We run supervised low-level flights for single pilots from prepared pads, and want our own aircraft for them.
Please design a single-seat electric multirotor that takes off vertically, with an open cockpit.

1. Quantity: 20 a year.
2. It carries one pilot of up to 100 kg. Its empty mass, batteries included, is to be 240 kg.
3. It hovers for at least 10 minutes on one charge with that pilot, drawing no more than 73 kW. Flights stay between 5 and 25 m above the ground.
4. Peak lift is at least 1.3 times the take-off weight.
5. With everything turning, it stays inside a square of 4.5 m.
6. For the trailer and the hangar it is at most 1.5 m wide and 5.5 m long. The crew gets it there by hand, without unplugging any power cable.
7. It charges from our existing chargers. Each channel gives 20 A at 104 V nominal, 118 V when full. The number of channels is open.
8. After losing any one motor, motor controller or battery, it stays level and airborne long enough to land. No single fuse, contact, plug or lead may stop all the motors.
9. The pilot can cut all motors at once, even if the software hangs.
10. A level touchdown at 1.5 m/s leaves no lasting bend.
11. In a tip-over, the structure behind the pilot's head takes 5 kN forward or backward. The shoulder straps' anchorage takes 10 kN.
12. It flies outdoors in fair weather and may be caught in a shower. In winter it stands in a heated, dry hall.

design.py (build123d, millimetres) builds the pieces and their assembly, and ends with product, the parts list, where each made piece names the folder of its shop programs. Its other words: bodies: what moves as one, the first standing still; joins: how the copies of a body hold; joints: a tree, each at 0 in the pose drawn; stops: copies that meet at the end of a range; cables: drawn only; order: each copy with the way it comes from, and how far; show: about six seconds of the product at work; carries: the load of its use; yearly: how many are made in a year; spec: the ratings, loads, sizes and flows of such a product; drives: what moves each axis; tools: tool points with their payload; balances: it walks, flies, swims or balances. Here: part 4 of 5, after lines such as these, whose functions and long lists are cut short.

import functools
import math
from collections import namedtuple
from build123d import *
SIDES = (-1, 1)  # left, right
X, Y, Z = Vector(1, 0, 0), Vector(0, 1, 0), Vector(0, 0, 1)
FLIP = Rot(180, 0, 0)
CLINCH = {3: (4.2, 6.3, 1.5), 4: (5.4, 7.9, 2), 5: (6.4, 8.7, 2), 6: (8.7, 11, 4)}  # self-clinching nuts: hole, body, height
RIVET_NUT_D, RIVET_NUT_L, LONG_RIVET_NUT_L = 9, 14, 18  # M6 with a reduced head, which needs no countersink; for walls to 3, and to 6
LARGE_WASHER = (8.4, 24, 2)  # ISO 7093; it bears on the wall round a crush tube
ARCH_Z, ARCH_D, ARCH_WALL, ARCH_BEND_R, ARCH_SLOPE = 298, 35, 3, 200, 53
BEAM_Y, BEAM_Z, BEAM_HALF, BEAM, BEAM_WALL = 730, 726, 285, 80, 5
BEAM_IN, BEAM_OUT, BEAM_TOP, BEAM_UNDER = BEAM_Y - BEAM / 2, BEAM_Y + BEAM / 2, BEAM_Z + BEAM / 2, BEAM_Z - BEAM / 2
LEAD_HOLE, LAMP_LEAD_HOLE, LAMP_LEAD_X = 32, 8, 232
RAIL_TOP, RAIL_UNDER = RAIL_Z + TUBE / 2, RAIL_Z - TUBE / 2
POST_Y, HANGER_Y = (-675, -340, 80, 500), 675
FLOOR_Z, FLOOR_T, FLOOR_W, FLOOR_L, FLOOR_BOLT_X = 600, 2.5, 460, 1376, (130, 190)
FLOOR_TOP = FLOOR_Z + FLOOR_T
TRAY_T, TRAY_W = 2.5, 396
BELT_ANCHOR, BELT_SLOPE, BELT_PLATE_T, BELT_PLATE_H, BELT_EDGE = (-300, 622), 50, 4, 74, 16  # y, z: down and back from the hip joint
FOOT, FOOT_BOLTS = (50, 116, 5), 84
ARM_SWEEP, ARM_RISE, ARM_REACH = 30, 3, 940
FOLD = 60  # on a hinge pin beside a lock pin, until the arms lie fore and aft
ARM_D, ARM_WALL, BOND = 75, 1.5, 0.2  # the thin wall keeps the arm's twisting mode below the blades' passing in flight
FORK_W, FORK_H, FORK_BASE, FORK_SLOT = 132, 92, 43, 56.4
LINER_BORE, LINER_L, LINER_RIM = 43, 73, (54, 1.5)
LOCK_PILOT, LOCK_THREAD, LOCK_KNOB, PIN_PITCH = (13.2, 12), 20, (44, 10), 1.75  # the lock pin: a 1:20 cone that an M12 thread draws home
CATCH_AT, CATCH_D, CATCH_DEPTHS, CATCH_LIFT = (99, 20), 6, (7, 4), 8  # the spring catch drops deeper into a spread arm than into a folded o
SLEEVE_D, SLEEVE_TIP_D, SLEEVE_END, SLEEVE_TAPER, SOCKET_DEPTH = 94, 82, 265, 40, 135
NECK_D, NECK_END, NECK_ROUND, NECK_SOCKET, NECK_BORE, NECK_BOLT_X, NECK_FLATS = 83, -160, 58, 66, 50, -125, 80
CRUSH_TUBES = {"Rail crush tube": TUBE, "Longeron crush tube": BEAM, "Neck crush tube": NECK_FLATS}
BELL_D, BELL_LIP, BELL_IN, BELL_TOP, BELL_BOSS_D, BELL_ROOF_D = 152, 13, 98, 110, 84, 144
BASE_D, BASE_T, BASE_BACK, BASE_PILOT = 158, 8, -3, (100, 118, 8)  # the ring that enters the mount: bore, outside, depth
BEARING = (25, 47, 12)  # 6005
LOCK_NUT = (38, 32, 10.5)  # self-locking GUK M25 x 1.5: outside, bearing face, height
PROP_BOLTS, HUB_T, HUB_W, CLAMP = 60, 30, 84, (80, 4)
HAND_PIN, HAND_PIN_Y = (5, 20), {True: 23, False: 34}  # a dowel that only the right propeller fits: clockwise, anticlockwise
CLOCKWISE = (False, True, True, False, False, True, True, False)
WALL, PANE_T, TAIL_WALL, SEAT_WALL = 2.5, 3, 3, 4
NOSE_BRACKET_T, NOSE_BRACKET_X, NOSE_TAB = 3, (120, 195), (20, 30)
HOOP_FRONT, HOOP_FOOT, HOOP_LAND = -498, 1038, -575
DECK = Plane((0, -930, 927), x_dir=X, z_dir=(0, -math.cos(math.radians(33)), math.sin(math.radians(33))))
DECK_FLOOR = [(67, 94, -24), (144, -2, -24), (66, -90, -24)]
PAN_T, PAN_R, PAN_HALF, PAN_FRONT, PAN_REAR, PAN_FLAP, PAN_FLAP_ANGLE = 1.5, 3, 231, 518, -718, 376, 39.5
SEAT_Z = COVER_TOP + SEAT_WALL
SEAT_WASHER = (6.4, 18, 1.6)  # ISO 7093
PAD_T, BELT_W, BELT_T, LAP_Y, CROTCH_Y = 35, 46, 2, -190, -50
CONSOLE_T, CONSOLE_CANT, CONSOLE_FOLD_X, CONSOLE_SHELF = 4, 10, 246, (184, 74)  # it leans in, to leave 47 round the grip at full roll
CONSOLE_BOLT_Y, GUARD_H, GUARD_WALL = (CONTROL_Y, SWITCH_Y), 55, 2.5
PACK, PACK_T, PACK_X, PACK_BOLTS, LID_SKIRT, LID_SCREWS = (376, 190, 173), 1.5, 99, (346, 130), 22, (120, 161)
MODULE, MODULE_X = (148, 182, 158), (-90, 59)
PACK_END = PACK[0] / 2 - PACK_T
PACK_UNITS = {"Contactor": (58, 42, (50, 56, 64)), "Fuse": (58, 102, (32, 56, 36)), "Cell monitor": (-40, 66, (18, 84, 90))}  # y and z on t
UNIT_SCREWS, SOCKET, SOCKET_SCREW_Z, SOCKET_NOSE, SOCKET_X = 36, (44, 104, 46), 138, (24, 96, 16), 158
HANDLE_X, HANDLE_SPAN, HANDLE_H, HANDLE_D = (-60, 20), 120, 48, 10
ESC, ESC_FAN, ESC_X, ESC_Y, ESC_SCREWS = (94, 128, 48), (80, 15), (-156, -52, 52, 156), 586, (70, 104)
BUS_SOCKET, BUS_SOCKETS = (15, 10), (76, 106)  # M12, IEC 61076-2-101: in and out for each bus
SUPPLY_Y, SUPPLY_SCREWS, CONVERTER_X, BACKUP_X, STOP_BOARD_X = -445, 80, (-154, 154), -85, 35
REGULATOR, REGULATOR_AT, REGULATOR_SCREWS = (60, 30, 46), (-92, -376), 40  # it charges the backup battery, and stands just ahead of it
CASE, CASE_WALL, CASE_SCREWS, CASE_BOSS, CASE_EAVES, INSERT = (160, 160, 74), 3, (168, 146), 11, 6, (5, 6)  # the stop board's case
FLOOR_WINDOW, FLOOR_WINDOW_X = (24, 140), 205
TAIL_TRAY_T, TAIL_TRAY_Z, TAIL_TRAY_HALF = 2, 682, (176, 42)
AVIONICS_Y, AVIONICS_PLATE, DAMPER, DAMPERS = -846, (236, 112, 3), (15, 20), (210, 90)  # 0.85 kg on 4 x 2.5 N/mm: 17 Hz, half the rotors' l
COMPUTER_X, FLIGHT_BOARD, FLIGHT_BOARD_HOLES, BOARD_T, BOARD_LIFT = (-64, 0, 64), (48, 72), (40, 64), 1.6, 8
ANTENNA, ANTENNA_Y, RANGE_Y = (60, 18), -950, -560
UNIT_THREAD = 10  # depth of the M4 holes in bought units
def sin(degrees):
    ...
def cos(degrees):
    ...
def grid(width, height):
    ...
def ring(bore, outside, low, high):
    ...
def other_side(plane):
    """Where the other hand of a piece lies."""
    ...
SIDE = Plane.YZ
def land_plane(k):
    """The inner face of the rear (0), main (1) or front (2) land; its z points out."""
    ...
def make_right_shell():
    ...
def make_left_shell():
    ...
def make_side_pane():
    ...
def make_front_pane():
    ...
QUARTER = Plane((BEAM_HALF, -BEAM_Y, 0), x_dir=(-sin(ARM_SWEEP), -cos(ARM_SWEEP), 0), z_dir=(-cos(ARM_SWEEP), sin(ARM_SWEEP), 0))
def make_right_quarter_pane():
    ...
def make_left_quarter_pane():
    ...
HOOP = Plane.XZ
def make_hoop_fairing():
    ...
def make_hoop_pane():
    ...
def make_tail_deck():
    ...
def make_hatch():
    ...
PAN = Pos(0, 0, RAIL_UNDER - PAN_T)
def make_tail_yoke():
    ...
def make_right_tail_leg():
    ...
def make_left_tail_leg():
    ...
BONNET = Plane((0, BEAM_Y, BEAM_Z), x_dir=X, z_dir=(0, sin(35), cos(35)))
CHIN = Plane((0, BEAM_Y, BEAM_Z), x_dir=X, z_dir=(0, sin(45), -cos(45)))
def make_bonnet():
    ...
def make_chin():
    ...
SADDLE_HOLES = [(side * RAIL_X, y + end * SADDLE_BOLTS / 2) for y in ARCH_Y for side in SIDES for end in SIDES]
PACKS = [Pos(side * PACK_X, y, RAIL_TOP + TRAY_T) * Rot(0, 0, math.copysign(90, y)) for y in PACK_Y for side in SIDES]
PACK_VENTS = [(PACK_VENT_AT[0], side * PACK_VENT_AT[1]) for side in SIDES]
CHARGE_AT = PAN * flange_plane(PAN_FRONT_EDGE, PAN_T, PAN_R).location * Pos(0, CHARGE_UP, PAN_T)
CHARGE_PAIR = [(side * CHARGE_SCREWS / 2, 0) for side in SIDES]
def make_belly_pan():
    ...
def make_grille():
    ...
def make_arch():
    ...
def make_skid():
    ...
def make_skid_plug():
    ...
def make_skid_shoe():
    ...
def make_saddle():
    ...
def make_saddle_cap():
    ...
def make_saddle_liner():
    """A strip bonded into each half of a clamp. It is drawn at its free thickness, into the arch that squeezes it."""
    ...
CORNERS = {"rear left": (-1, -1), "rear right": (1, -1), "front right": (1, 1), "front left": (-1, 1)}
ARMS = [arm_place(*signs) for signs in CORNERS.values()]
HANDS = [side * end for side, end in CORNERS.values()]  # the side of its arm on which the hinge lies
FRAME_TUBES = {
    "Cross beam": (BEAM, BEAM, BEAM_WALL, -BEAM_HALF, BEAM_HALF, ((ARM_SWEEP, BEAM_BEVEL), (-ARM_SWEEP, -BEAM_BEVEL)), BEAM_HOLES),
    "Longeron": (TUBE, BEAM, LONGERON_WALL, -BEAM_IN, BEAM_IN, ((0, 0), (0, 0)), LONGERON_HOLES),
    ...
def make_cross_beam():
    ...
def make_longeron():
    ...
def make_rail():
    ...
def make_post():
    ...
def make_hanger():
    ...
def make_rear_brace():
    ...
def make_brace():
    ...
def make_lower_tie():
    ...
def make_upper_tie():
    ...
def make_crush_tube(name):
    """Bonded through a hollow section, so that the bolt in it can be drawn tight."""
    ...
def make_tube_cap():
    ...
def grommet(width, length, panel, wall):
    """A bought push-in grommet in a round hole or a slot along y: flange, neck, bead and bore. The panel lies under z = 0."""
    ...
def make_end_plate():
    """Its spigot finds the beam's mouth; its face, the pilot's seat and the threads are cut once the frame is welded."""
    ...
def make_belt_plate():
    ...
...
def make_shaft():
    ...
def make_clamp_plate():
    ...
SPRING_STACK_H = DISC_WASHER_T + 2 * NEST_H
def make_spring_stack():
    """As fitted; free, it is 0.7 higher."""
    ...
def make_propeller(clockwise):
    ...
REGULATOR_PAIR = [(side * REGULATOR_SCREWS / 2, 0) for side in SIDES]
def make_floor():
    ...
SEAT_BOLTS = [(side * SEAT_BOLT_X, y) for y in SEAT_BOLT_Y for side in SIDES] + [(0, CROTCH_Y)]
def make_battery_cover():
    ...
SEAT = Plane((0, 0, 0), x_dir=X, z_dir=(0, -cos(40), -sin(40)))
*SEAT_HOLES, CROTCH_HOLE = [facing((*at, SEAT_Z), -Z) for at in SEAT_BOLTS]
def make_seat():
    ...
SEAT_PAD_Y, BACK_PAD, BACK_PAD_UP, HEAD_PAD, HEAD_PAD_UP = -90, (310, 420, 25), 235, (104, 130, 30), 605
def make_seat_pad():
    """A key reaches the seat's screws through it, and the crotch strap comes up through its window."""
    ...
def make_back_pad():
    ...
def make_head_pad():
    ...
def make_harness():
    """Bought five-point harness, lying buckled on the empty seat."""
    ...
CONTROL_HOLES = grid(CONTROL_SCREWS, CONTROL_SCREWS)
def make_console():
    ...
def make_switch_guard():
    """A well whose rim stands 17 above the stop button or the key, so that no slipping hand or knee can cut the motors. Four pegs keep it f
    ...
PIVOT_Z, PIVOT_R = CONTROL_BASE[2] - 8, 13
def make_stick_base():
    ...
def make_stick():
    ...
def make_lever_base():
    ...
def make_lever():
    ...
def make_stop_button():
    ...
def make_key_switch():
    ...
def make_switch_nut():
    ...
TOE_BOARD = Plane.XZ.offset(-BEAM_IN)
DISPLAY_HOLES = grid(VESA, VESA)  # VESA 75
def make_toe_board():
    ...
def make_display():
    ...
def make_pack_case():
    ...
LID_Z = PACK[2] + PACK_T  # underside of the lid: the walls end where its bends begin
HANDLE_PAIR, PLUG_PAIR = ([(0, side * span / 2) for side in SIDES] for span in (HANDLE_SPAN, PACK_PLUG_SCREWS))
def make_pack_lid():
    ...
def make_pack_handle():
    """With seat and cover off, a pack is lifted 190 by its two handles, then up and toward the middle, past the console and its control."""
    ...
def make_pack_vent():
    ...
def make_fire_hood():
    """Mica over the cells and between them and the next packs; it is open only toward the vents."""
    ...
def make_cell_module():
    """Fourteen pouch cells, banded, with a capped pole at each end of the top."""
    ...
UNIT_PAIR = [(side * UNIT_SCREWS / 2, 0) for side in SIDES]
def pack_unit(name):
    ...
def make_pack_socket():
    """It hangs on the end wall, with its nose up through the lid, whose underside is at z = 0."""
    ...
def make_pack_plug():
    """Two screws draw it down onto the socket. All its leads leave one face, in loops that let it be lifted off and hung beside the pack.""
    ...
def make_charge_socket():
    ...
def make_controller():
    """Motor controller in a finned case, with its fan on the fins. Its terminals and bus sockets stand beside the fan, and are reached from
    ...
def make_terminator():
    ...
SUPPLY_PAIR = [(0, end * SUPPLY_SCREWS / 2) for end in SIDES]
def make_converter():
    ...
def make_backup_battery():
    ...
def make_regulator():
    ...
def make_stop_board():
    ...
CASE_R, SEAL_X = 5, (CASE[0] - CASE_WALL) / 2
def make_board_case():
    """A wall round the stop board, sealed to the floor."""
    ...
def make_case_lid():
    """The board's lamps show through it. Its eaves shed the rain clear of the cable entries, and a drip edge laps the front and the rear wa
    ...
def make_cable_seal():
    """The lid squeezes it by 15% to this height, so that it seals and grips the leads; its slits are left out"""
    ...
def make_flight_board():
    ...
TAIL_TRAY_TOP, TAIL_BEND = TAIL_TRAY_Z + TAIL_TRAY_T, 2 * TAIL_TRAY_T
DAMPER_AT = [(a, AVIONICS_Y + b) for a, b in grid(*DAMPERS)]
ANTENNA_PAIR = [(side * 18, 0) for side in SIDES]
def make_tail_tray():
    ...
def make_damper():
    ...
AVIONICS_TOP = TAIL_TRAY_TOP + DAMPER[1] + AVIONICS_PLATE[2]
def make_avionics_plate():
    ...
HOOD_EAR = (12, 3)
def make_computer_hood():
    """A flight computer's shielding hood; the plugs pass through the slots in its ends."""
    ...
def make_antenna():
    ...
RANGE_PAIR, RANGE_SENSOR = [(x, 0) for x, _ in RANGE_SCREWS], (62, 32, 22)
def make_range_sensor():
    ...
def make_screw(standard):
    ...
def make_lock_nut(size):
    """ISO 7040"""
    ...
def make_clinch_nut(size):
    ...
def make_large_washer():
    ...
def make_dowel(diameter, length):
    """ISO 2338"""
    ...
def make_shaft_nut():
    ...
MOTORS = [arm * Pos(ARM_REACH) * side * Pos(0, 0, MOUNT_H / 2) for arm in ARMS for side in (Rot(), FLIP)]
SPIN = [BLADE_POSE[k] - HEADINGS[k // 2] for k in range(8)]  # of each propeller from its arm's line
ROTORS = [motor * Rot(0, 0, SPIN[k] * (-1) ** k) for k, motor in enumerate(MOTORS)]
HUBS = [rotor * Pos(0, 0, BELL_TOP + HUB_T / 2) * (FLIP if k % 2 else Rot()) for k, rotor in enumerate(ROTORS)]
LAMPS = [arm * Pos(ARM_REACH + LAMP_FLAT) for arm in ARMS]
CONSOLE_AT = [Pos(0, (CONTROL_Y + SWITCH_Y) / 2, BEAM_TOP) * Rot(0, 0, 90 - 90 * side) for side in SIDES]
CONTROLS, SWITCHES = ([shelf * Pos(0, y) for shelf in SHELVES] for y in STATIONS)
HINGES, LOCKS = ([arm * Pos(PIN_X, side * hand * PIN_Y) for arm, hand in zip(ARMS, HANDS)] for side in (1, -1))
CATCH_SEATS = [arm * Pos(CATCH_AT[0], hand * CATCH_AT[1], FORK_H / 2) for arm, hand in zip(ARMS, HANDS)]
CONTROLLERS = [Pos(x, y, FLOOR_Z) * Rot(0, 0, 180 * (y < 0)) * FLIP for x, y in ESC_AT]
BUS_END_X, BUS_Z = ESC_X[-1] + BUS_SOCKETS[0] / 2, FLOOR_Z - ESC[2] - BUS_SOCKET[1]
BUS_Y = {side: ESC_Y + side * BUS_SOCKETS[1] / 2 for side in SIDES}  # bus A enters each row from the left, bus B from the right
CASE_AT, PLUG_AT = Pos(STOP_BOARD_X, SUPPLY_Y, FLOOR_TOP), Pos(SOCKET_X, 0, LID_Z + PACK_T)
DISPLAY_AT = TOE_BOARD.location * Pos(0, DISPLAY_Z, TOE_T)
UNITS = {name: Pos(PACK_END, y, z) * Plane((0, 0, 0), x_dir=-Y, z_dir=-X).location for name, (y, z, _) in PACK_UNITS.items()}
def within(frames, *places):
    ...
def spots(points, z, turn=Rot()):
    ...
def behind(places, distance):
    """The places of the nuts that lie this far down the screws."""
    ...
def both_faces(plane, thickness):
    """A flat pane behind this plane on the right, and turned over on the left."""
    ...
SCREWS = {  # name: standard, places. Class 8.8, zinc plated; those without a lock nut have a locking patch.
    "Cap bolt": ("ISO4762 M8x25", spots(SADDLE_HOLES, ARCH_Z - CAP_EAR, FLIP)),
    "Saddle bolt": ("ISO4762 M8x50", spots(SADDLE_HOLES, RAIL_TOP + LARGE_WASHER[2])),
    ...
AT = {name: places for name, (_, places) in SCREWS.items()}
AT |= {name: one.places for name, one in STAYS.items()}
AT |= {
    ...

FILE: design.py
    "Catch body": CATCH_SEATS, "Catch pin": CATCH_SEATS,
    "Hinge pin": within(HINGES, Pos(0, 0, FORK_H / 2)),
    "Hinge washer": behind(HINGES, FORK_H / 2), "Hinge nut": behind(HINGES, FORK_H / 2 + 2.5),
    "Motor mount": within(ARMS, Pos(ARM_REACH)), "Neck crush tube": AT["Neck bolt"],
    "Lamp housing": LAMPS,
    "Red lens": within(LAMPS[::3], Pos(LAMP_BACK, 0, SHELF_Z)),
    "Green lens": within(LAMPS[1:3], Pos(LAMP_BACK, 0, SHELF_Z)),
    "Lamp": within(LAMPS, Pos(LAMP_BACK + LAMP_AT, 0, SHELF_Z)),
    "Motor base": MOTORS, "Stator": MOTORS, "Magnet ring": ROTORS, "Bell": ROTORS, "Shaft": ROTORS,
    "Bearing outer ring": within(MOTORS, *(Pos(0, 0, z) for z in BEARING_Z)),
    "Bearing inner ring": within(ROTORS, *(Pos(0, 0, z) for z in BEARING_Z)),
    "Bearing spacer": within(ROTORS, Pos(0, 0, BEARING_Z[1] - SPACER[2])),
    "Shaft nut": within(ROTORS, Pos(0, 0, BASE_BACK) * FLIP),
    "Clockwise propeller": [hub for hub, clockwise in zip(HUBS, CLOCKWISE) if clockwise],
    "Anticlockwise propeller": [hub for hub, clockwise in zip(HUBS, CLOCKWISE) if not clockwise],
    "Clamp plate": within(ROTORS, Pos(0, 0, BELL_TOP + HUB_T)),
    "Spring stack": within(AT["Propeller bolt"], Pos(0, 0, -SPRING_STACK_H)),
    "Hand pin": [rotor * Pos(0, HAND_PIN_Y[clockwise], BELL_IN) for rotor, clockwise in zip(ROTORS, CLOCKWISE)],
    "Right shell": [SIDE.location], "Left shell": [other_side(SIDE).location],
    "Right quarter pane": [Pos(-BOND) * QUARTER.location], "Left quarter pane": [Pos(BOND) * other_side(QUARTER).location],
    "Side pane": both_faces(land_plane(1), PANE_T),
    "Front pane": both_faces(land_plane(2), PANE_T),
    "Hoop fairing": [HOOP.location], "Hoop pane": [Pos(0, HOOP_LAND + PANE_T) * HOOP.location],
    "Tail deck": [DECK.location], "Hatch": [DECK.location * Pos(0, 0, DECK_FLOOR[0][2] + WALL)],
    "Tail yoke": [Pos()], "Right tail leg": [Pos()], "Left tail leg": [Pos()],
    "Bonnet": [BONNET.location], "Chin": [CHIN.location], "Belly pan": [PAN], "Grille": [PAN * Pos(0, 0, -PAN_T)], "Charge socket": [CHARGE_AT],
    "Floor": [Pos(0, 0, FLOOR_Z)], "Battery cover": [Pos(0, 0, FLOOR_TOP)],
    "Seat": [SEAT.location], "Seat washer": within(SEAT_HOLES, FLIP), "Seat pad": [Pos(0, SEAT_PAD_Y, SEAT_Z)],
    "Back pad": [BACKREST.location * Pos(0, BACK_PAD_UP)], "Head pad": [BACKREST.location * Pos(0, HEAD_PAD_UP)],
    "Harness": [Pos()],
    "Console": CONSOLE_AT,
    "Lever base": CONTROLS[:1], "Lever": [CONTROLS[0] * Pos(0, 0, PIVOT_Z)],
    "Stick base": CONTROLS[1:], "Stick": [CONTROLS[1] * Pos(0, 0, PIVOT_Z)],
    "Switch guard": SWITCHES, "Switch nut": within(SWITCHES, Pos(0, 0, -CONSOLE_T)),
    "Stop button": [SWITCHES[0] * Pos(0, 0, GUARD_WALL)], "Key switch": [SWITCHES[1] * Pos(0, 0, GUARD_WALL)],
    "Toe board": [TOE_BOARD.location], "Display": [DISPLAY_AT],
    "Pack case": PACKS, "Pack lid": within(PACKS, Pos(0, 0, LID_Z)),
    "Cell module": within(PACKS, *(Pos(x, 0, PACK_T) for x in MODULE_X)),
    **{name: within(PACKS, place) for name, place in UNITS.items()},
    "Pack socket": within(PACKS, Pos(SOCKET_X, 0, LID_Z)), "Pack plug": within(PACKS, PLUG_AT),
    "Pack handle": within(PACKS, *(Pos(x, 0, LID_Z + PACK_T) for x in HANDLE_X)),
    "Pack vent": within(PACKS, *spots(PACK_VENTS, PACK_T)), "Fire hood": within(PACKS, Pos(sum(MODULE_X) / 2, 0, PACK_T)),
    "Controller": CONTROLLERS,
    "Terminator": spots([(-side * BUS_END_X, end * BUS_Y[side]) for end in SIDES for side in SIDES], BUS_Z, FLIP),
    "Board case": [CASE_AT], "Case lid": [CASE_AT * Pos(0, 0, CASE[2])], "Case insert": within(AT["Case screw"], Pos(0, 0, -CASE_WALL)),
    "Cable seal": [CASE_AT * Pos(side * SEAL_X, 0, CASE[2]) for side in SIDES],
    "Converter": [Pos(x, SUPPLY_Y, FLOOR_TOP) for x in CONVERTER_X],
    "Backup battery": [Pos(BACKUP_X, SUPPLY_Y, FLOOR_TOP)],
    "Regulator": [Pos(*REGULATOR_AT, FLOOR_TOP)],
    "Stop board": [Pos(STOP_BOARD_X, SUPPLY_Y, FLOOR_Z + BOARD_LIFT)],
    "Tail tray": [Pos(0, 0, TAIL_TRAY_Z)],
    "Damper": spots(DAMPER_AT, TAIL_TRAY_TOP),
    "Avionics plate": [Pos(0, AVIONICS_Y, AVIONICS_TOP - AVIONICS_PLATE[2])],
    "Flight board": [Pos(x, AVIONICS_Y, AVIONICS_TOP - AVIONICS_PLATE[2] + BOARD_LIFT) for x in COMPUTER_X],
    "Computer hood": [Pos(x, AVIONICS_Y, AVIONICS_TOP) for x in COMPUTER_X],
    "Antenna": [Pos(0, ANTENNA_Y, TAIL_TRAY_TOP), Pos(0, BEAM_Y, BEAM_TOP)],
    "Range sensor": [Pos(0, RANGE_Y, RAIL_UNDER - PAN_T)],
    "Standoff": within(AT["Board screw"], Pos(0, 0, -BOARD_LIFT - BOARD_T)),
    "Saddle washer": spots(SADDLE_HOLES, RAIL_TOP),
    "Roll bar washer": behind(AT["Roll bar bolt"], BEAM + FOOT[2]), "Console washer": behind(AT["Console bolt"], BEAM + CONSOLE_T),
    "Neck nut": behind(AT["Neck bolt"], NECK_FLATS),
    "Roll bar nut": behind(AT["Roll bar bolt"], BEAM + FOOT[2] + LARGE_WASHER[2]),
    "Lap belt nut": behind(AT["Lap belt bolt"], BELT_PLATE_T + BELT_T),
    "Seat nut": spots(SEAT_BOLTS, FLOOR_TOP, FLIP),
    "Grille nut": behind(AT["Grille screw"], 2 * PAN_T),
    "Nose nut": behind(AT["Nose screw"], WALL + NOSE_BRACKET_T),
    "Console nut": behind(AT["Console bolt"], BEAM + CONSOLE_T + LARGE_WASHER[2]),
    "Pack nut": behind(AT["Pack screw"], TRAY_T + PACK_T),
    "Lid nut": behind(AT["Lid screw"], 2 * PACK_T),
    "Hood nut": behind(AT["Hood screw"], HOOD_EAR[1] + AVIONICS_PLATE[2]),
    "Tail nut": behind(AT["Tail screw"][:2], TAIL_WALL + TAIL_TRAY_T) + behind(AT["Tail screw"][2:], TAIL_WALL + PAN_T)}


def copies(name, piece):
    return [place * piece for place in AT[name]]


def screws(name):
    return copies(name, make_screw(SCREWS[name][0]))


def stays(name):
    return copies(name, make_stay(name))


if __name__ == "__main__":
    assembly = Compound(children=[
        *copies("Arch", make_arch()),  # Arch
        *copies("Skid", make_skid()),  # Skid
        *copies("Skid plug", make_skid_plug()),  # Skid plug
        *copies("Skid shoe", make_skid_shoe()),  # Skid shoe
        *copies("Saddle", make_saddle()),  # Saddle
        *copies("Saddle cap", make_saddle_cap()),  # Saddle cap
        *copies("Saddle liner", make_saddle_liner()),  # Saddle liner
        *copies("Cross beam", make_cross_beam()),  # Cross beam
        *copies("Longeron", make_longeron()),  # Longeron
        *copies("Rail", make_rail()),  # Rail
        *copies("Post", make_post()),  # Post
        *copies("Hanger", make_hanger()),  # Hanger
        *copies("Rear brace", make_rear_brace()),  # Rear brace
        *copies("Brace", make_brace()),  # Brace
        *copies("Lower tie", make_lower_tie()),  # Lower tie
        *copies("Upper tie", make_upper_tie()),  # Upper tie
        *copies("Rail crush tube", make_crush_tube("Rail crush tube")),  # Rail crush tube
        *copies("Longeron crush tube", make_crush_tube("Longeron crush tube")),  # Longeron crush tube
        *copies("Tube cap", make_tube_cap()),  # Tube cap
        *copies("Phase grommet", grommet(LEAD_HOLE, LEAD_HOLE, BEAM_WALL, 4)),  # Phase grommet
        *copies("Lamp grommet", grommet(LAMP_LEAD_HOLE, LAMP_LEAD_HOLE, BEAM_WALL, 1.5)),  # Lamp grommet
        *copies("Floor grommet", grommet(*FLOOR_WINDOW, FLOOR_T, 2)),  # Floor grommet
        *copies("Feed grommet", grommet(LAMP_LEAD_HOLE, LAMP_LEAD_HOLE, FLOOR_T, 1.5)),  # Feed grommet
        *copies("End plate", make_end_plate()),  # End plate
        *copies("Bulkhead", make_bulkhead()),  # Bulkhead
        *copies("Battery tray", make_battery_tray()),  # Battery tray
        *copies("Vent duct", make_vent_duct()),  # Vent duct
        *copies("Belt plate", make_belt_plate()),  # Belt plate
        *copies("Grab rail", make_grab_rail()),  # Grab rail
        *copies("Nose bracket", make_nose_bracket()),  # Nose bracket
        *copies("Rivet nut", ring(6, RIVET_NUT_D, -RIVET_NUT_L, 0)),  # Rivet nut
        *copies("Beam rivet nut", ring(6, RIVET_NUT_D, -LONG_RIVET_NUT_L, 0)),  # Beam rivet nut
        *copies("Roll bar", make_roll_bar()),  # Roll bar
        *copies("Roll foot", make_roll_foot()),  # Roll foot
        *copies("Gusset", make_gusset()),  # Gusset
        *copies("Head strip", make_head_strip()),  # Head strip
        *copies("Back strip", make_back_strip()),  # Back strip
        *copies("Harness bar", make_harness_bar()),  # Harness bar
        *copies("Left strut", make_strut(-1)),  # Left strut
        *copies("Right strut", make_strut(1)),  # Right strut
        *copies("Strut foot", make_strut_foot()),  # Strut foot
        *copies("Fork", make_fork()),  # Fork
        *copies("Lug", make_lug()),  # Lug
        *copies("Arm tube", make_arm_tube()),  # Arm tube
        *copies("Bush", make_bush()),  # Bush
        *copies("Lock bush", make_lock_bush()),  # Lock bush
        *copies("Cable liner", make_cable_liner()),  # Cable liner
        *copies("Lock socket", make_lock_socket()),  # Lock socket
        *copies("Lock sensor", make_lock_sensor()),  # Lock sensor
        *copies("Catch body", make_catch_body()),  # Catch body
        *copies("Catch pin", make_catch_pin()),  # Catch pin
        *copies("Lock pin", make_lock_pin()),  # Lock pin
        *copies("Hinge pin", make_hinge_pin()),  # Hinge pin
        *copies("Hinge washer", ring(13, 24, 0, 2.5)),  # Hinge washer
        *copies("Hinge nut", make_lock_nut(12)),  # Hinge nut
        *copies("Motor mount", make_motor_mount()),  # Motor mount
        *copies("Neck crush tube", make_crush_tube("Neck crush tube")),  # Neck crush tube
        *copies("Lamp housing", make_lamp_housing()),  # Lamp housing
        *copies("Red lens", make_lamp_lens()),  # Red lens
        *copies("Green lens", make_lamp_lens()),  # Green lens
        *copies("Lamp", make_lamp()),  # Lamp
        *copies("Motor base", make_motor_base()),  # Motor base
        *copies("Stator", make_stator()),  # Stator
        *copies("Magnet ring", make_magnet_ring()),  # Magnet ring
        *copies("Bell", make_bell()),  # Bell
        *copies("Shaft", make_shaft()),  # Shaft
        *copies("Bearing outer ring", ring(32.1, BEARING[1], 0, BEARING[2])),  # Bearing outer ring
        *copies("Bearing inner ring", ring(BEARING[0], 32, 0, BEARING[2])),  # Bearing inner ring
        *copies("Bearing spacer", make_bearing_spacer()),  # Bearing spacer
        *copies("Shaft nut", make_shaft_nut()),  # Shaft nut
        *copies("Clockwise propeller", make_propeller(True)),  # Clockwise propeller
        *copies("Anticlockwise propeller", make_propeller(False)),  # Anticlockwise propeller
        *copies("Clamp plate", make_clamp_plate()),  # Clamp plate
        *copies("Spring stack", make_spring_stack()),  # Spring stack
        *copies("Hand pin", make_dowel(*HAND_PIN)),  # Hand pin
        *copies("Right shell", make_right_shell()),  # Right shell
        *copies("Left shell", make_left_shell()),  # Left shell
        *copies("Right quarter pane", make_right_quarter_pane()),  # Right quarter pane
        *copies("Left quarter pane", make_left_quarter_pane()),  # Left quarter pane
        *copies("Side pane", make_side_pane()),  # Side pane
        *copies("Front pane", make_front_pane()),  # Front pane
        *copies("Hoop fairing", make_hoop_fairing()),  # Hoop fairing
        *copies("Hoop pane", make_hoop_pane()),  # Hoop pane
        *copies("Tail deck", make_tail_deck()),  # Tail deck
        *copies("Hatch", make_hatch()),  # Hatch
        *copies("Tail yoke", make_tail_yoke()),  # Tail yoke
        *copies("Right tail leg", make_right_tail_leg()),  # Right tail leg
        *copies("Left tail leg", make_left_tail_leg()),  # Left tail leg
        *copies("Bonnet", make_bonnet()),  # Bonnet
        *copies("Chin", make_chin()),  # Chin
        *copies("Belly pan", make_belly_pan()),  # Belly pan
        *copies("Grille", make_grille()),  # Grille
        *copies("Charge socket", make_charge_socket()),  # Charge socket
        *copies("Floor", make_floor()),  # Floor
        *copies("Battery cover", make_battery_cover()),  # Battery cover
        *copies("Seat", make_seat()),  # Seat
        *copies("Seat washer", ring(*SEAT_WASHER[:2], 0, SEAT_WASHER[2])),  # Seat washer
        *copies("Seat pad", make_seat_pad()),  # Seat pad
        *copies("Back pad", make_back_pad()),  # Back pad
        *copies("Head pad", make_head_pad()),  # Head pad
        *copies("Harness", make_harness()),  # Harness
        *copies("Console", make_console()),  # Console
        *copies("Switch guard", make_switch_guard()),  # Switch guard
        *copies("Lever base", make_lever_base()),  # Lever base
        *copies("Lever", make_lever()),  # Lever
        *copies("Stick base", make_stick_base()),  # Stick base
        *copies("Stick", make_stick()),  # Stick
        *copies("Stop button", make_stop_button()),  # Stop button
        *copies("Key switch", make_key_switch()),  # Key switch
        *copies("Switch nut", make_switch_nut()),  # Switch nut
        *copies("Toe board", make_toe_board()),  # Toe board
        *copies("Display", make_display()),  # Display
        *copies("Pack case", make_pack_case()),  # Pack case
        *copies("Pack lid", make_pack_lid()),  # Pack lid
        *copies("Cell module", make_cell_module()),  # Cell module
        *copies("Contactor", pack_unit("Contactor")),  # Contactor
        *copies("Fuse", pack_unit("Fuse")),  # Fuse
        *copies("Cell monitor", pack_unit("Cell monitor")),  # Cell monitor
        *copies("Pack socket", make_pack_socket()),  # Pack socket
        *copies("Pack plug", make_pack_plug()),  # Pack plug
        *copies("Pack handle", make_pack_handle()),  # Pack handle
        *copies("Pack vent", make_pack_vent()),  # Pack vent
        *copies("Fire hood", make_fire_hood()),  # Fire hood
        *copies("Controller", make_controller()),  # Controller
        *copies("Terminator", make_terminator()),  # Terminator
        *copies("Converter", make_converter()),  # Converter
        *copies("Backup battery", make_backup_battery()),  # Backup battery
        *copies("Regulator", make_regulator()),  # Regulator
        *copies("Stop board", make_stop_board()),  # Stop board
        *copies("Board case", make_board_case()),  # Board case
        *copies("Case lid", make_case_lid()),  # Case lid
        *copies("Case insert", ring(4, INSERT[0], -INSERT[1], 0)),  # Case insert
        *copies("Cable seal", make_cable_seal()),  # Cable seal
        *copies("Tail tray", make_tail_tray()),  # Tail tray
        *copies("Damper", make_damper()),  # Damper
        *copies("Avionics plate", make_avionics_plate()),  # Avionics plate
        *copies("Flight board", make_flight_board()),  # Flight board
        *copies("Computer hood", make_computer_hood()),  # Computer hood
        *copies("Antenna", make_antenna()),  # Antenna
        *copies("Range sensor", make_range_sensor()),  # Range sensor
        *copies("Standoff", ring(3, CLINCH[3][0], 0, BOARD_LIFT)),  # Standoff
        *copies("Saddle washer", make_large_washer()),  # Saddle washer
        *copies("Roll bar washer", make_large_washer()),  # Roll bar washer
        *copies("Console washer", make_large_washer()),  # Console washer
        *copies("Neck nut", make_lock_nut(8)),  # Neck nut
        *copies("Roll bar nut", make_lock_nut(8)),  # Roll bar nut
        *copies("Lap belt nut", make_lock_nut(8)),  # Lap belt nut
        *copies("Seat nut", make_clinch_nut(6)),  # Seat nut
        *copies("Grille nut", make_clinch_nut(5)),  # Grille nut
        *copies("Nose nut", make_clinch_nut(5)),  # Nose nut
        *copies("Console nut", make_lock_nut(8)),  # Console nut
        *copies("Pack nut", make_clinch_nut(6)),  # Pack nut
        *copies("Lid nut", make_clinch_nut(4)),  # Lid nut
        *copies("Hood nut", make_clinch_nut(3)),  # Hood nut
        *copies("Tail nut", make_clinch_nut(5)),  # Tail nut
        *stays("Front upper stay"),  # Front upper stay
        *stays("Middle upper stay"),  # Middle upper stay
        *stays("Front lower stay"),  # Front lower stay
        *stays("Middle lower stay"),  # Middle lower stay
        *stays("Rear lower stay"),  # Rear lower stay
        *stays("Keel stay"),  # Keel stay
        *stays("Roll bar stay"),  # Roll bar stay
        *stays("Hoop stay"),  # Hoop stay
        *stays("Back stay"),  # Back stay
        *stays("Head stay"),  # Head stay
        *stays("Upper deck stay"),  # Upper deck stay
        *stays("Lower deck stay"),  # Lower deck stay
        *stays("Bonnet stay"),  # Bonnet stay
        *stays("Bonnet tip stay"),  # Bonnet tip stay
        *stays("Chin stay"),  # Chin stay
        *stays("Chin tip stay"),  # Chin tip stay
        *screws("Cap bolt"),  # Cap bolt
        *screws("Saddle bolt"),  # Saddle bolt
        *screws("Fork bolt"),  # Fork bolt
        *screws("Sleeve bolt"),  # Sleeve bolt
        *screws("Neck bolt"),  # Neck bolt
        *screws("Lamp screw"),  # Lamp screw
        *screws("Motor screw"),  # Motor screw
        *screws("Bell screw"),  # Bell screw
        *screws("Propeller bolt"),  # Propeller bolt
        *screws("Roll bar bolt"),  # Roll bar bolt
        *screws("Lap belt bolt"),  # Lap belt bolt
        *screws("Crotch strap screw"),  # Crotch strap screw
        *screws("Seat back screw"),  # Seat back screw
        *screws("Strut screw"),  # Strut screw
        *screws("Lock sensor screw"),  # Lock sensor screw
        *screws("Handle screw"),  # Handle screw
        *screws("Plug screw"),  # Plug screw
        *screws("Case screw"),  # Case screw
        *screws("Console bolt"),  # Console bolt
        *screws("Control screw"),  # Control screw
        *screws("Toe board screw"),  # Toe board screw
        *screws("Display screw"),  # Display screw
        *screws("Floor screw"),  # Floor screw
        *screws("Cover screw"),  # Cover screw
        *screws("Seat screw"),  # Seat screw
        *screws("Controller screw"),  # Controller screw
        *screws("Supply screw"),  # Supply screw
        *screws("Pack screw"),  # Pack screw
        *screws("Switchgear screw"),  # Switchgear screw
        *screws("Socket screw"),  # Socket screw
        *screws("Lid screw"),  # Lid screw
        *screws("Tray screw"),  # Tray screw
        *screws("Damper screw"),  # Damper screw
        *screws("Antenna screw"),  # Antenna screw
        *screws("Sensor screw"),  # Sensor screw
        *screws("Grille screw"),  # Grille screw
        *screws("Charge socket screw"),  # Charge socket screw
        *screws("Board screw"),  # Board screw
        *screws("Hood screw"),  # Hood screw
        *screws("Shell screw"),  # Shell screw
        *screws("Cowl screw"),  # Cowl screw
        *screws("Keel screw"),  # Keel screw
        *screws("Nose screw"),  # Nose screw
        *screws("Tail screw"),  # Tail screw
    ])


# ---------------------------------------------------------------- product
def made(name, material, finish, folder=None):
    return {name: {"folder": folder or name.lower().replace(" ", "_"), "material": material, "finish": finish}}


def unit(name, bought, finish, grams, threads=(), **more):
    return {name: {"bought": bought, "finish": finish, "grams": grams, **({"threads": list(threads)} if threads else {}), **more}}


def thread(size, pitch, start, end, male=False):
    return {"male": male, "d": size, "pitch": pitch, "from": list(start), "to": list(end)}


def mounting(holes):
    return [thread(4, 0.7, (*at, 0), (*at, UNIT_THREAD)) for at in holes]


def bought_screw(name, standard):
    if not standard.startswith("ISO7380-2"):
        return {name: {"bought": standard}}
    length = int(standard.split("x")[1])
    return unit(name, f"flanged button head screw M5 x {length}, ISO 7380-2", "zinc steel", round(1.4 + 0.12 * length, 1),
        [thread(5, 0.8, (0, 0, 0), (0, 0, -length), male=True)])


def each(name, group=None, of=1):
    """The copies of a piece: all of them, or one of so many equal groups."""
    names = [f"{name}-{k + 1}" for k in range(len(AT[name]))]
    return names if group is None else names[group * len(names) // of:(group + 1) * len(names) // of]


ALLOY, HARD_ALLOY, SHEET, STEEL, HARD_STEEL = "aluminium 6061-T6", "aluminium 7075-T6", "aluminium 5052-H32", "structural steel S355", "alloy steel 42CrMo4"
WHITE, BLACK, BRIGHT, DARK_ALLOY, SMOKED = "#f2f2f0 paint", "#17181a paint", "aluminium", "black anodised", "#1b1a1e plastic"
STEEL_STAYS = ("Roll bar stay", "Hoop stay", "Back stay", "Head stay")
NUTS = {"Neck nut": 8, "Roll bar nut": 8, "Lap belt nut": 8, "Console nut": 8, "Hinge nut": 12}
CLINCH_NUTS = {"Pack nut": 6, "Seat nut": 6, "Grille nut": 5, "Nose nut": 5, "Lid nut": 4, "Hood nut": 3, "Tail nut": 5}
MOTOR_KIT = "frameless outrunner motor kit 146 x 60, 104 V, 12 kW, 19 kW peak, with thermistor and 2 m leads"
CATCH = "index plunger M10, pin 6, with rest position and a reed contact"
JOYSTICK, LEVER = "two-channel Hall joystick, spring-centred, two CAN ports", "two-channel Hall lever with friction brake, two CAN ports"
PIECES = {}

for entry in [
    *(made(name, STEEL, BLACK) for name in ("Roll bar", "Roll foot", "Gusset", "Head strip", "Back strip", "Harness bar", "Left strut", "Right strut",
        "Strut foot", *STEEL_STAYS)),
    made("Arch", HARD_STEEL, BLACK), made("Skid", HARD_STEEL, BLACK), made("Avionics plate", STEEL, "zinc steel"),
    made("Vent duct", "stainless steel 304", "stainless steel"),
    *(made(name, ALLOY, BRIGHT) for name in (*FRAME_TUBES, *CRUSH_TUBES, "End plate", "Belt plate", "Grab rail", "Bearing spacer",
        *(name for name in STAYS if name not in STEEL_STAYS))),
    *(made(name, ALLOY, DARK_ALLOY) for name in ("Saddle", "Saddle cap", "Motor mount", "Motor base", "Bell", "Clamp plate", "Computer hood")),
    *(made(name, SHEET, BRIGHT) for name in ("Bulkhead", "Battery tray", "Floor", "Battery cover", "Pack case", "Pack lid", "Tail tray", "Nose bracket")),
    *(made(name, SHEET, BLACK) for name in ("Belly pan", "Grille", "Console", "Toe board")),
    *(made(name, "ABS", WHITE) for name in ("Right shell", "Left shell", "Hoop fairing", "Tail deck", "Bonnet", "Chin")),
    *(made(name, "PA12", WHITE) for name in ("Tail yoke", "Right tail leg", "Left tail leg")),
    *(made(name, "PC", SMOKED) for name in ("Side pane", "Front pane", "Right quarter pane", "Left quarter pane")),
    *(made(name, "PA12", "black plastic") for name in ("Skid shoe", "Lamp housing", "Cable liner", "Switch guard", "Board case")),
    *(made(name, "ash", "#26282b paint") for name in ("Clockwise propeller", "Anticlockwise propeller")),
    *(made(name, HARD_STEEL, "zinc steel") for name in ("Hinge pin", "Lock pin", "Lock socket", "Shaft")),
    *(made(name, "FR4", "green plastic") for name in ("Flight board", "Stop board")),
    made("Fork", HARD_ALLOY, BRIGHT), made("Lug", HARD_ALLOY, DARK_ALLOY), made("Arm tube", HARD_ALLOY, DARK_ALLOY),
    *(made(name, "phosphor bronze", "phosphor bronze") for name in ("Bush", "Lock bush")),
    made("Skid plug", "ABS", "black plastic"), made("Saddle liner", "rubber EPDM", "black rubber"), made("Case lid", "PETG", "clear"),
    made("Hoop pane", "PC", "#3a1418 plastic"), made("Hatch", "ABS", "#c4c3c6 paint"), made("Seat", "ABS", "#5a151c plastic"),
    made("Red lens", "PETG", "#d8352a plastic", "lamp_lens"), made("Green lens", "PETG", "#9fdcc0 plastic", "lamp_lens"),
    *(bought_screw(name, standard) for name, (standard, _) in SCREWS.items()),
    *({name: {"bought": f"ISO7040 M{size}"}} for name, size in NUTS.items()),
    *({name: {"bought": f"CLINCH M{size}"}} for name, size in CLINCH_NUTS.items()),
    {"Hinge washer": {"bought": "ISO7089 M12"}, "Standoff": {"bought": f"STANDOFF M3x{BOARD_LIFT}"}, "Bearing outer ring": {"bought": "BEARING 6005"},
        "Bearing inner ring": {"bought": "BEARING 6005"}, "Hand pin": {"bought": "ISO2338 {}x{}".format(*HAND_PIN)},
        "Case insert": {"bought": f"INSERT M4x{INSERT[1]}"}},
    unit("Rivet nut", "blind rivet nut M6, reduced head, grip 0.5 to 3", "zinc steel", 4, [thread(6, 1, (0, 0, 0), (0, 0, -RIVET_NUT_L))]),
    unit("Beam rivet nut", "blind rivet nut M6, reduced head, grip 3.5 to 6", "zinc steel", 5, [thread(6, 1, (0, 0, 0), (0, 0, -LONG_RIVET_NUT_L))]),
    *(unit(name, "large washer M8, 24 x 2, ISO 7093", "zinc steel", 6) for name in ("Saddle washer", "Roll bar washer", "Console washer")),
    unit("Spring stack", "stack of 2 x 3 disc springs 18 x 8.2 x 1, DIN 2093, with a hardened washer", "steel", 12),
    unit("Seat washer", "large washer M6, 18 x 1.6, ISO 7093", "zinc steel", 3),
    unit("Tube cap", "ribbed plastic insert for tube 30 x 30", "black plastic", 4),
    unit("Phase grommet", "rubber grommet 24 for a 32 hole", "black rubber", 5, material="rubber"),
    *(unit(name, "rubber grommet 5 for an 8 hole", "black rubber", 1, material="rubber") for name in ("Lamp grommet", "Feed grommet")),
    unit("Cable seal", "split rubber cable entry strip for 16 leads of 4 to 5 mm", "black rubber", 20, material="rubber"),
    unit("Floor grommet", "rubber edge strip, closed to a grommet 24 x 140", "black rubber", 12, material="rubber"),
    unit("Shaft nut", "self-locking bearing nut GUK M25 x 1.5", "zinc steel", 35, [thread(25, 1.5, (0, 0, 0), (0, 0, LOCK_NUT[2]))]),
    unit("Catch body", CATCH, "stainless steel", 16, [thread(10, 1.5, (0, 0, 0), (0, 0, -CATCH_THREAD), male=True)]),
    unit("Catch pin", CATCH, "stainless steel", 14),
    unit("Lock sensor", "flat proximity switch for steel, sealed, with a reed contact", "black plastic", 8),
    unit("Stator", MOTOR_KIT, "copper", 2800), unit("Magnet ring", MOTOR_KIT, "steel", 1040),
    unit("Lamp", "LED position lamp 12 V 3 W", "white plastic", 15),
    unit("Cell module", "lithium pouch module 14S 52 V 42 Ah, with thermistors and pole caps", "#2f5f9e plastic", 9500),
    unit("Contactor", "DC contactor 150 V 500 A, coil 12 V 0.3 A, with precharge", "black plastic", 400, mounting(UNIT_PAIR)),
    unit("Fuse", "fuse block 150 V DC: 250 A for each controller, 3 A for a converter", "white plastic", 170, mounting(UNIT_PAIR)),
    unit("Cell monitor", "battery management unit 28S with protection, 20 A charge switch, insulation monitor and CAN", "grey plastic", 140,
        mounting(UNIT_PAIR)),
    unit("Pack socket", "keyed battery socket, 4 poles of 250 A, 4 of 20 A and 8 signal pins", "orange plastic", 220,
        [thread(4, 0.7, (*at, SOCKET_NOSE[2]), (*at, SOCKET_NOSE[2] - UNIT_THREAD)) for at in PLUG_PAIR]
        + [thread(4, 0.7, *((PACK_END - SOCKET_X - depth, y, SOCKET_SCREW_Z - LID_Z) for depth in (0, UNIT_THREAD))) for y, _ in UNIT_PAIR]),
    unit("Pack plug", "keyed right-angle battery plug, 4 poles of 250 A, 4 of 20 A and 8 signal pins", "orange plastic", 240),
    unit("Pack handle", "bow handle 120 x 48, aluminium, M4", DARK_ALLOY, 40, mounting(HANDLE_PAIR)),
    unit("Pack vent", "burst vent 22 mm, with a breathing membrane", "stainless steel", 10),
    unit("Fire hood", "formed mica cover for battery modules, 0.5 mm", "grey plastic", 200),
    unit("Terminator", "CAN terminator 120 ohm, M12 plug", "black plastic", 12, [thread(12, 1, (0, 0, 0), (0, 0, -8), male=True)]),
    unit("Charge socket", "touch-proof charge socket with cap, 10 poles of 20 A and CAN", "black plastic", 140, mounting(CHARGE_PAIR)),
    unit("Controller", "brushless motor controller 150 V 250 A, two isolated CAN ports, with its own fan", DARK_ALLOY, 1200,
        mounting(grid(*ESC_SCREWS)) + [thread(12, 1, (*at, ESC[2] + BUS_SOCKET[1]), (*at, ESC[2])) for at in grid(*BUS_SOCKETS)]),
    unit("Converter", "isolated DC-DC converter 104 V to 13.8 V 10 A, fused", BRIGHT, 330, mounting(SUPPLY_PAIR)),
    unit("Backup battery", "LiFePO4 battery 12.8 V 4 Ah with protection and thermistor", "black plastic", 520, mounting(SUPPLY_PAIR)),
    unit("Regulator", "isolated charge regulator, 80 to 120 V in, 14.4 V 2 A out, fused", BRIGHT, 130, mounting(REGULATOR_PAIR)),
    unit("Antenna", "GNSS receiver with antenna, 12 V", "black plastic", 55, mounting(ANTENNA_PAIR)),
    unit("Range sensor", "laser range sensor 40 m, 12 V", "black plastic", 45, mounting(RANGE_PAIR)),
    unit("Damper", "silicone gel mount 15 x 20, 2.5 N/mm, M4 female", "black rubber", 6,
        [thread(4, 0.7, (0, 0, 0), (0, 0, 6.8)), thread(4, 0.7, (0, 0, DAMPER[1]), (0, 0, DAMPER[1] - 6.8))]),
    unit("Display", "7 inch touch display 12 V 5 W, VESA 75", "black plastic", 420, mounting(DISPLAY_HOLES)),
    unit("Stick base", JOYSTICK, "black plastic", 210, mounting(CONTROL_HOLES)),
    unit("Stick", JOYSTICK, "black plastic", 130),
    unit("Lever base", LEVER, "black plastic", 210, mounting(CONTROL_HOLES)),
    unit("Lever", LEVER, "black plastic", 70),
    unit("Stop button", "emergency stop button 22 mm, two poles of 10 A", "red plastic", 50, [thread(22, 1, (0, 0, 0), (0, 0, -14), male=True)]),
    unit("Key switch", "key switch 22 mm, two poles of 10 A", "black plastic", 50, [thread(22, 1, (0, 0, 0), (0, 0, -14), male=True)]),
    unit("Switch nut", "panel nut M22 x 1", "black plastic", 4, [thread(22, 1, (0, 0, 0), (0, 0, -7))]),
    unit("Seat pad", "covered crush foam pad 310 x 380", "black fabric", 380, material="foam"),
    unit("Back pad", "covered foam pad 310 x 420", "black fabric", 260, material="foam"),
    unit("Head pad", "covered foam pad 104 x 130", "black fabric", 40, material="foam"),
    unit("Harness", "five-point harness with rotary buckle and steel end fittings", "#b0202a fabric", 1200)]:
    PIECES |= entry

PROPELLERS = [f"{'Clockwise' if clockwise else 'Anticlockwise'} propeller-{CLOCKWISE[:k + 1].count(clockwise)}" for k, clockwise in enumerate(CLOCKWISE)]
LENSES = ["Red lens-1", "Green lens-1", "Green lens-2", "Red lens-2"]
FORK_LINERS, LUG_LINERS = each("Cable liner")[::2], each("Cable liner")[1::2]
STRUTS = ["Left strut-1", "Right strut-1"]
ROTOR_NAMES = [f"{corner} {level} rotor" for corner in CORNERS for level in ("upper", "lower")]
ARM_PARTS = ("Lug", "Bush", "Lock bush", "Arm tube", "Sleeve bolt", "Neck bolt", "Neck nut", "Neck crush tube", "Motor mount", "Lamp housing", "Lamp",
    "Lamp screw", "Motor base", "Stator", "Motor screw", "Bearing outer ring")
ROTOR_PARTS = ("Shaft", "Bearing inner ring", "Bearing spacer", "Shaft nut", "Bell", "Magnet ring", "Bell screw", "Hand pin", "Clamp plate",
    "Spring stack", "Propeller bolt")
BODIES = {"frame": ["Cross beam-1"], "stick": ["Stick-1"], "lever": ["Lever-1"]}
for k, corner in enumerate(CORNERS):
    BODIES[f"{corner} arm"] = [LENSES[k], LUG_LINERS[k], *(copy for name in ARM_PARTS for copy in each(name, k, 4))]
    BODIES[f"{corner} lock pin"] = each("Lock pin", k, 4)
    BODIES[f"{corner} catch pin"] = each("Catch pin", k, 4)
for k, name in enumerate(ROTOR_NAMES):
    BODIES[name] = [PROPELLERS[k], *(copy for part in ROTOR_PARTS for copy in each(part, k, 8))]


def joint(name, kind, on, moves, place, way=None, **more):
    return {"name": name, "type": kind, "on": on, "moves": moves, "at": list(place.position), "axis": list(way or place.z_axis.direction), **more}


def parked(k):
    """The turn that lays propeller k along its arm."""
    return (SPIN[k] * (1 if CLOCKWISE[k] else -1) + 90) % 180 - 90


PIN_OUT = 360 * math.ceil((LOCK_SHANK + LOCK_THREAD) / PIN_PITCH)
# The stick returns to its middle by the springs in its base, and the lever stays by its friction brake; holds_by names each unit's two parts
# The lock pin holds an arm spread. The spring catch backs it up, and holds the folded arm at its stop; folded, the craft is no wider than its skids.
JOINTS = [joint("stick", "ball", "frame", "stick", AT["Stick"][0], range={"tilt": [-20, 20], "lean": [-20, 20], "turn": [-20, 20]},
    holds_by=["Stick-1", "Stick base-1"]),
          joint("height lever", "hinge", "frame", "lever", AT["Lever"][0], CONTROLS[0].x_axis.direction, range=[-25, 25],
              holds_by=["Lever-1", "Lever base-1"])]
for k, corner in enumerate(CORNERS):
    JOINTS += [joint(f"{corner} lock", "screw", "frame", f"{corner} lock pin", AT["Lock pin"][k], pitch=PIN_PITCH, range=[0, PIN_OUT], comes_out=True),
               joint(f"{corner} catch", "slide", "frame", f"{corner} catch pin", CATCH_SEATS[k], range=[0, CATCH_LIFT],
                   holds_by=[f"Catch pin-{k + 1}", f"Catch body-{k + 1}"]),
               joint(f"{corner} fold", "hinge", "frame", f"{corner} arm", HINGES[k], ARMS[k].z_axis.direction * HANDS[k], range=[0, FOLD],
                   holds_by=[f"Catch pin-{k + 1}", f"Lug-{k + 1}"],
                   after={f"{corner} lock": PIN_OUT, f"{corner} catch": CATCH_LIFT, **{ROTOR_NAMES[m]: parked(m) for m in (2 * k, 2 * k + 1)}})]
for k, name in enumerate(ROTOR_NAMES):
    JOINTS.append(joint(name, "hinge", f"{list(CORNERS)[k // 2]} arm", name, MOTORS[k], ARMS[k // 2].z_axis.direction * (-1 if CLOCKWISE[k] else 1)))
STOPS = [{"joint": f"{corner} fold", "at": end, "between": [f"Lug-{k + 1}", f"Fork-{k + 1}"]} for k, corner in enumerate(CORNERS) for end in (0, FOLD)]
STOPS += [{"joint": f"{corner} lock", "at": 0, "between": [f"Lock pin-{k + 1}", f"Fork-{k + 1}"]} for k, corner in enumerate(CORNERS)]


def joined(how, first, second):
    """Joins between two lists of copies; the shorter list's copies each serve several of the other's."""
    count = max(len(first), len(second))
    return [[first[k * len(first) // count], second[k * len(second) // count], how] for k in range(count)]


def on_posts(name, k):
    return joined("weld", each(name), each("Post")[k::len(POST_Y)])


# Welds are TIG. Glue is epoxy in the frame, arms and motors, thermal adhesive under the cells, and polyurethane on the shell, skids, lamps and front antenna.
# The saddles' liners are bonded with contact adhesive.
# The pads are glued to the seat, and leave its screws open. Vents, ducts and fire hoods are set in fire-stop sealant, and the board case in polyurethane.
# The bearings are sealed (2RS), and their outer rings have retaining compound besides the press fit
JOINS = [
    *([arch, skid, "weld"] for arch in each("Arch") for skid in each("Skid")),
    *joined("glue", each("Skid plug"), each("Skid")), *joined("glue", each("Skid shoe"), each("Skid")),
    *joined("glue", each("Saddle liner"), each("Saddle") + each("Saddle cap")), *joined("clamp", each("Saddle liner"), 2 * each("Arch")),
    *([beam, longeron, "weld"] for beam in each("Cross beam") for longeron in each("Longeron")),
    *joined("weld", each("End plate"), each("Cross beam")), *joined("weld", each("Post"), each("Longeron")), *joined("weld", each("Post"), each("Rail")),
    *joined("weld", each("Hanger"), each("Longeron")),
    *(join for name in ("Rear brace", "Brace") for chord in ("Rail", "Longeron") for join in joined("weld", each(name), each(chord))),
    *([tie, rail, "weld"] for tie in each("Lower tie") for rail in each("Rail")),
    *(join for k in range(len(POST_Y)) for join in joined("weld", each("Upper tie")[k:k + 1], each("Post")[k::len(POST_Y)])),
    *joined("weld", each("Upper tie")[-1:], each("Hanger")),
    *joined("glue", each("Rail crush tube"), each("Rail")), *joined("glue", each("Longeron crush tube"), each("Longeron")),
    *joined("press", each("Tube cap"), each("Rail")),
    *joined("weld", each("Bulkhead"), each("Cross beam")), *joined("weld", each("Bulkhead"), ["Upper tie-1", "Upper tie-5"]),
    *joined("weld", each("Bulkhead"), each("Post")[::len(POST_Y)] + each("Hanger")),
    *joined("weld", each("Battery tray"), each("Lower tie")[1:]),
    *joined("weld", each("Front upper stay"), each("Longeron")), *joined("weld", each("Middle upper stay"), each("Longeron")),
    *on_posts("Rear lower stay", 1), *on_posts("Middle lower stay", 2), *on_posts("Front lower stay", 3),
    *on_posts("Keel stay", 0), *joined("weld", each("Nose bracket"), ["Cross beam-2"]), *joined("press", each("Nose nut"), each("Nose bracket")),
    *joined("weld", each("Upper deck stay") + each("Lower deck stay"), each("Cross beam")[:1]),
    *joined("weld", each("Bonnet stay") + each("Bonnet tip stay") + each("Chin stay") + each("Chin tip stay"), each("Cross beam")[1:]),
    *joined("crimp", each("Rivet nut"), each("Upper tie")),
    *joined("crimp", each("Beam rivet nut")[:-2], ["Cross beam-1"]), *joined("crimp", each("Beam rivet nut")[-2:], ["Cross beam-2"]),
    *on_posts("Belt plate", 1), *joined("weld", each("Grab rail"), each("Longeron")), *joined("glue", each("Vent duct"), each("Battery tray")),
    *joined("weld", STRUTS, each("Roll bar")), *joined("weld", STRUTS, each("Strut foot")),
    *joined("weld", each("Back stay"), each("Harness bar")), *joined("weld", each("Head stay"), each("Head strip")),
    *joined("press", each("Lock bush"), each("Lug")), *joined("press", each("Lock socket"), each("Fork")), *joined("press", each("Hand pin"), each("Bell")),
    *joined("glue", FORK_LINERS, each("Fork")), *joined("glue", LUG_LINERS, each("Lug")),
    *joined("glue", each("Pack vent"), each("Pack case")), *joined("glue", each("Fire hood"), each("Pack case")),
    ["Board case-1", "Floor-1", "glue"], *joined("press", each("Case insert"), each("Board case")),
    *joined("weld", each("Roll bar"), each("Roll foot") + each("Gusset") + each("Head strip") + each("Back strip") + each("Harness bar")),
    *joined("weld", each("Gusset"), each("Roll foot")),
    *joined("weld", each("Roll bar stay"), each("Gusset")), *joined("weld", each("Hoop stay"), each("Head strip") + each("Back strip")),
    *joined("press", each("Bush"), each("Lug")), *joined("glue", each("Arm tube"), each("Lug")), *joined("glue", each("Arm tube"), each("Motor mount")),
    *joined("glue", each("Neck crush tube"), each("Motor mount")),
    *joined("glue", LENSES, each("Lamp housing")), *joined("glue", each("Lamp"), each("Lamp housing")),
    *joined("glue", each("Stator"), each("Motor base")), *joined("glue", each("Magnet ring"), each("Bell")),
    *joined("press", each("Bearing outer ring"), each("Motor base")), *joined("press", each("Bearing inner ring"), each("Shaft")),
    *joined("glue", each("Front pane"), ["Left shell-1", "Right shell-1"]), ["Left quarter pane-1", "Left shell-1", "glue"],
    ["Right quarter pane-1", "Right shell-1", "glue"],
    *joined("glue", ["Left tail leg-1", "Right tail leg-1"], each("Tail yoke")),
    *joined("glue", ["Seat pad-1", "Back pad-1", "Head pad-1"], each("Seat")), ["Antenna-2", "Cross beam-2", "glue"],
    *joined("glue", each("Cell module"), each("Pack case")), *joined("press", each("Pack nut"), each("Pack case")),
    *joined("press", each("Lid nut"), each("Pack case")),
    *joined("press", each("Hood nut") + each("Standoff")[:-4], each("Avionics plate")), *joined("press", each("Standoff")[-4:], each("Floor")),
    *joined("press", each("Seat nut"), each("Battery cover")), *joined("press", each("Grille nut"), each("Belly pan")),
    *joined("press", each("Tail nut")[:2], each("Tail tray")), *joined("press", each("Tail nut")[2:], each("Belly pan"))]


def place_of(copy):
    name, number = copy.rsplit("-", 1)
    return AT[name][int(number) - 1]


def put(names, way=None, travel=0):
    return {"put": [names] if isinstance(names, str) else names, **({"from": list(way), "travel": travel} if way else {})}


def driven(names, travel=30, sense=1):
    """Copies that come in along their own axes; those that come the same way share a step."""
    steps = {}
    for copy in names:
        steps.setdefault(tuple(round(v * sense, 6) + 0 for v in place_of(copy).z_axis.direction), []).append(copy)
    return [put(group, way, travel) for way, group in steps.items()]


def led(names, *moves):
    """Copies that reach their places by several straight moves, listed from the place outward."""
    return {"put": [names] if isinstance(names, str) else names, "path": [list(move) for move in moves]}


def screwed(name, group=None, of=1):
    return driven(each(name, group, of), int(SCREWS[name][0].split("x")[1]) + 2)


def built(name, steps, way, travel):
    return [{"group": name, "steps": steps}, put("@" + name, way, travel)]


def frame_steps():
    steps = [put("Rail-1"), put(each("Lower tie"), Z, 40), put("Rail-2", X, 40), put("Battery tray-1", Z, 20), put(each("Post")[:4], Z, 40),
        put(each("Post")[4:], Z, 40),
             put(each("Upper tie")[:4], Z, 130), *(put(each("Rear brace", k, 2) + each("Brace", k, 2), X * side, 60) for k, side in enumerate(SIDES)),
             put(each("Longeron"), Z, 40), put(each("Hanger"), -Z, 40), put("Upper tie-5", Y, 40), put("Cross beam-1", -Y, 40), put("Cross beam-2", Y, 40),
             put("Bulkhead-1", -Y, 100), put("Bulkhead-2", Y, 100), *driven(each("End plate")),
             put("Belt plate-1", X, 20), put("Belt plate-2", -X, 20), put(each("Grab rail"), Z, 20), put(each("Nose bracket"), Y, 20),
             *driven(each("Nose nut"), 6)]
    steps += [step for name in STAYS if name not in STEEL_STAYS for step in driven(each(name))] + [put(each(name), Z, BEAM + 2)
        for name in ("Rail crush tube", "Longeron crush tube")]
    return steps + driven(each("Rivet nut") + each("Beam rivet nut") + each("Tube cap") + each("Phase grommet") + each("Lamp grommet"), 20)


def pack_steps(k):
    way = PACKS[k].x_axis.direction
    lid = [put(each("Pack lid", k, 4)), put(each("Pack handle", k, 4), Z, 30), *screwed("Handle screw", k, 4)]
    steps = [put(each("Pack case", k, 4)), *driven(each("Pack nut", k, 4) + each("Pack vent", k, 4), 8), *driven(each("Lid nut", k, 4), 6)]
    steps += [put(each(name, k, 4), -way, 40) for name in (*PACK_UNITS, "Pack socket")] + screwed("Switchgear screw", k, 4) + screwed("Socket screw", k, 4)
    steps += [put(each(name, k, 4), Z, 200) for name in ("Cell module", "Fire hood")]
    return built(f"pack {k + 1}", steps + built(f"lid {k + 1}", lid, Z, 40) + screwed("Lid screw", k, 4), Z, 450)


def motor_steps(k):
    out = MOTORS[k].z_axis.direction
    rings = list(zip(each("Bearing outer ring", k, 8), each("Bearing inner ring", k, 8)))
    spindle = [put(each("Motor base", k, 8)), put(list(rings[0]), -out, 20), put(each("Bearing spacer", k, 8), out, 80), put(list(rings[1]), out, 20),
        put(each("Shaft", k, 8), out, 110), put(each("Shaft nut", k, 8), -out, 20)]
    bell = [put(each("Bell", k, 8)), put(each("Magnet ring", k, 8), -out, 80), put(each("Hand pin", k, 8), out, 20)]
    return [*built(f"motor {k + 1}", [*spindle, put(each("Stator", k, 8), out, 120)], out, 30), *driven(each("Motor screw", k, 8), BELL_TOP),
        *built(f"bell {k + 1}", bell, out, 120), *screwed("Bell screw", k, 8)]


def fork_steps(k):
    out, up = ARMS[k].x_axis.direction, ARMS[k].z_axis.direction
    fork = [put(each("Fork", k, 4)), put(each("Lock socket", k, 4), -up, 25), put(each("Lock sensor", k, 4), up, 10), *screwed("Lock sensor screw", k, 4)]
    return [*built(f"fork {k + 1}", fork, out, 120), *screwed("Fork bolt", k, 4), put(FORK_LINERS[k], out, LINER_L + 50)]


def arm_steps(k):
    """The stators' leads are drawn down the arm as its motors go on, and through fork and beam by a cord as the arm is hung, while nose and tail are open."""
    out, up = ARMS[k].x_axis.direction, ARMS[k].z_axis.direction
    steps = [put(each("Lug", k, 4)), put(each("Bush", k, 4) + each("Lock bush", k, 4), -up, 60), put(LUG_LINERS[k], -out, LINER_L + 5),
             put(each("Arm tube", k, 4), out, SOCKET_DEPTH + 5), put(each("Motor mount", k, 4), out, NECK_SOCKET + 5), *screwed("Sleeve bolt", k, 4),
             put(each("Neck crush tube", k, 4), up, NECK_FLATS + 5), *screwed("Neck bolt", k, 4), *driven(each("Neck nut", k, 4), 15),
             put(each("Lamp housing", k, 4), out, 10), *screwed("Lamp screw", k, 4), put(each("Lamp", k, 4), up, 40), put(LENSES[k], up, 40),
             *motor_steps(2 * k), *motor_steps(2 * k + 1)]
    return [*built(f"arm {k + 1}", steps, out, 60), put(each("Hinge pin", k, 4), up, 115), put(each("Hinge washer", k, 4), -up, 25),
        put(each("Hinge nut", k, 4), -up, 25), put(each("Lock pin", k, 4), up, 115), put(each("Catch body", k, 4) + each("Catch pin", k, 4), up, 30)]


def propeller_steps(k):
    out = MOTORS[k].z_axis.direction
    return [put(PROPELLERS[k], out, 40), put(each("Clamp plate", k, 8), out, 10), put(each("Spring stack", k, 8), out, 10),
        *screwed("Propeller bolt", k, 8)]


def side_steps(side, name):
    k = SIDES.index(side)
    inward = Vector(-side, 0, 0)
    shell = [put(f"{name} shell-1"), put(f"Front pane-{k + 1}", inward, 30), put(f"{name} quarter pane-1", inward, 30)]
    out = Vector(side * cos(ARM_SWEEP), 0, 0)
    return [put(f"Side pane-{k + 1}", -inward, 30), *built(f"{name.lower()} side", shell, out, 300), *driven(each("Shell screw")[6 * k:6 * k + 6], 18),
        *screwed("Keel screw", k, 2), *screwed("Nose screw", k, 2)]


def lined_steps(half, liner):
    away = place_of(half).y_axis.direction
    return built(f"lined {half.lower()}", [put(half), put(liner, -away, 30)], away, 30)


GEAR = [put("Skid-1"), put(each("Arch"), Vector(cos(ARCH_SLOPE), 0, sin(ARCH_SLOPE)), 30), put("Skid-2", -Z, 30), *driven(each("Skid plug")),
    put(each("Skid shoe"), -Z, 20),
    *(step for half, liner in zip(each("Saddle") + each("Saddle cap"), each("Saddle liner")) for step in lined_steps(half, liner)), *screwed("Cap bolt")]
PAN_STEPS = [put("Belly pan-1"), *driven(each("Tail nut")[2:] + each("Grille nut") + each("Charge socket"), 8), *screwed("Charge socket screw")]
GRILLE = [put("Grille-1"), put("Range sensor-1", Z, 30), *screwed("Sensor screw")]
ROLL_BAR = [put("Roll bar-1"), put(each("Roll foot"), -Z, 20), put("Gusset-1", -X, 20), put("Gusset-2", X, 20), put("Harness bar-1", -Z, 120),
    put(["Head strip-1", "Back strip-1"], -Y, 20), *(step for name in STEEL_STAYS for step in driven(each(name))),
    put(STRUTS, -Y, 40), put(each("Strut foot"), -Z, 20)]
FLOOR_STEPS = [put("Floor-1"), put(each("Floor grommet") + each("Feed grommet"), Z, 10), *driven(each("Standoff")[-4:], 12, -1),
    put(each("Controller"), -Z, 20), *screwed("Controller screw"), *driven(each("Terminator"), 10),
    put([*each("Converter"), "Backup battery-1", "Regulator-1", "Stop board-1"], Z, 20), *screwed("Supply screw"), *driven(each("Board screw")[-4:], 8),
    *built("board case", [put("Board case-1"), *driven(each("Case insert"), 8)], Z, 30)]
AVIONICS = [put("Avionics plate-1"), *driven(each("Standoff")[:-4], 12, -1), *driven(each("Hood nut"), 6), put(each("Flight board"), Z, 20),
    *driven(each("Board screw")[:-4], 8), put(each("Computer hood"), Z, 30), *screwed("Hood screw")]
TAIL_TRAY = [put("Tail tray-1"), *driven(each("Tail nut")[:2], 6), put([*each("Damper"), "Antenna-1"], Z, 20), *screwed("Antenna screw"),
    *screwed("Damper screw", 0, 2)]
CONSOLES = [[put(f"Console-{k + 1}"), *driven([f"{name} base-1", f"{name}-1"]), *screwed("Control screw", k, 2), *driven([f"Switch guard-{k + 1}"]),
    *driven([switch], 100), *driven([f"Switch nut-{k + 1}"], 50, -1)]
    for k, (name, switch) in enumerate((("Lever", "Stop button-1"), ("Stick", "Key switch-1")))]
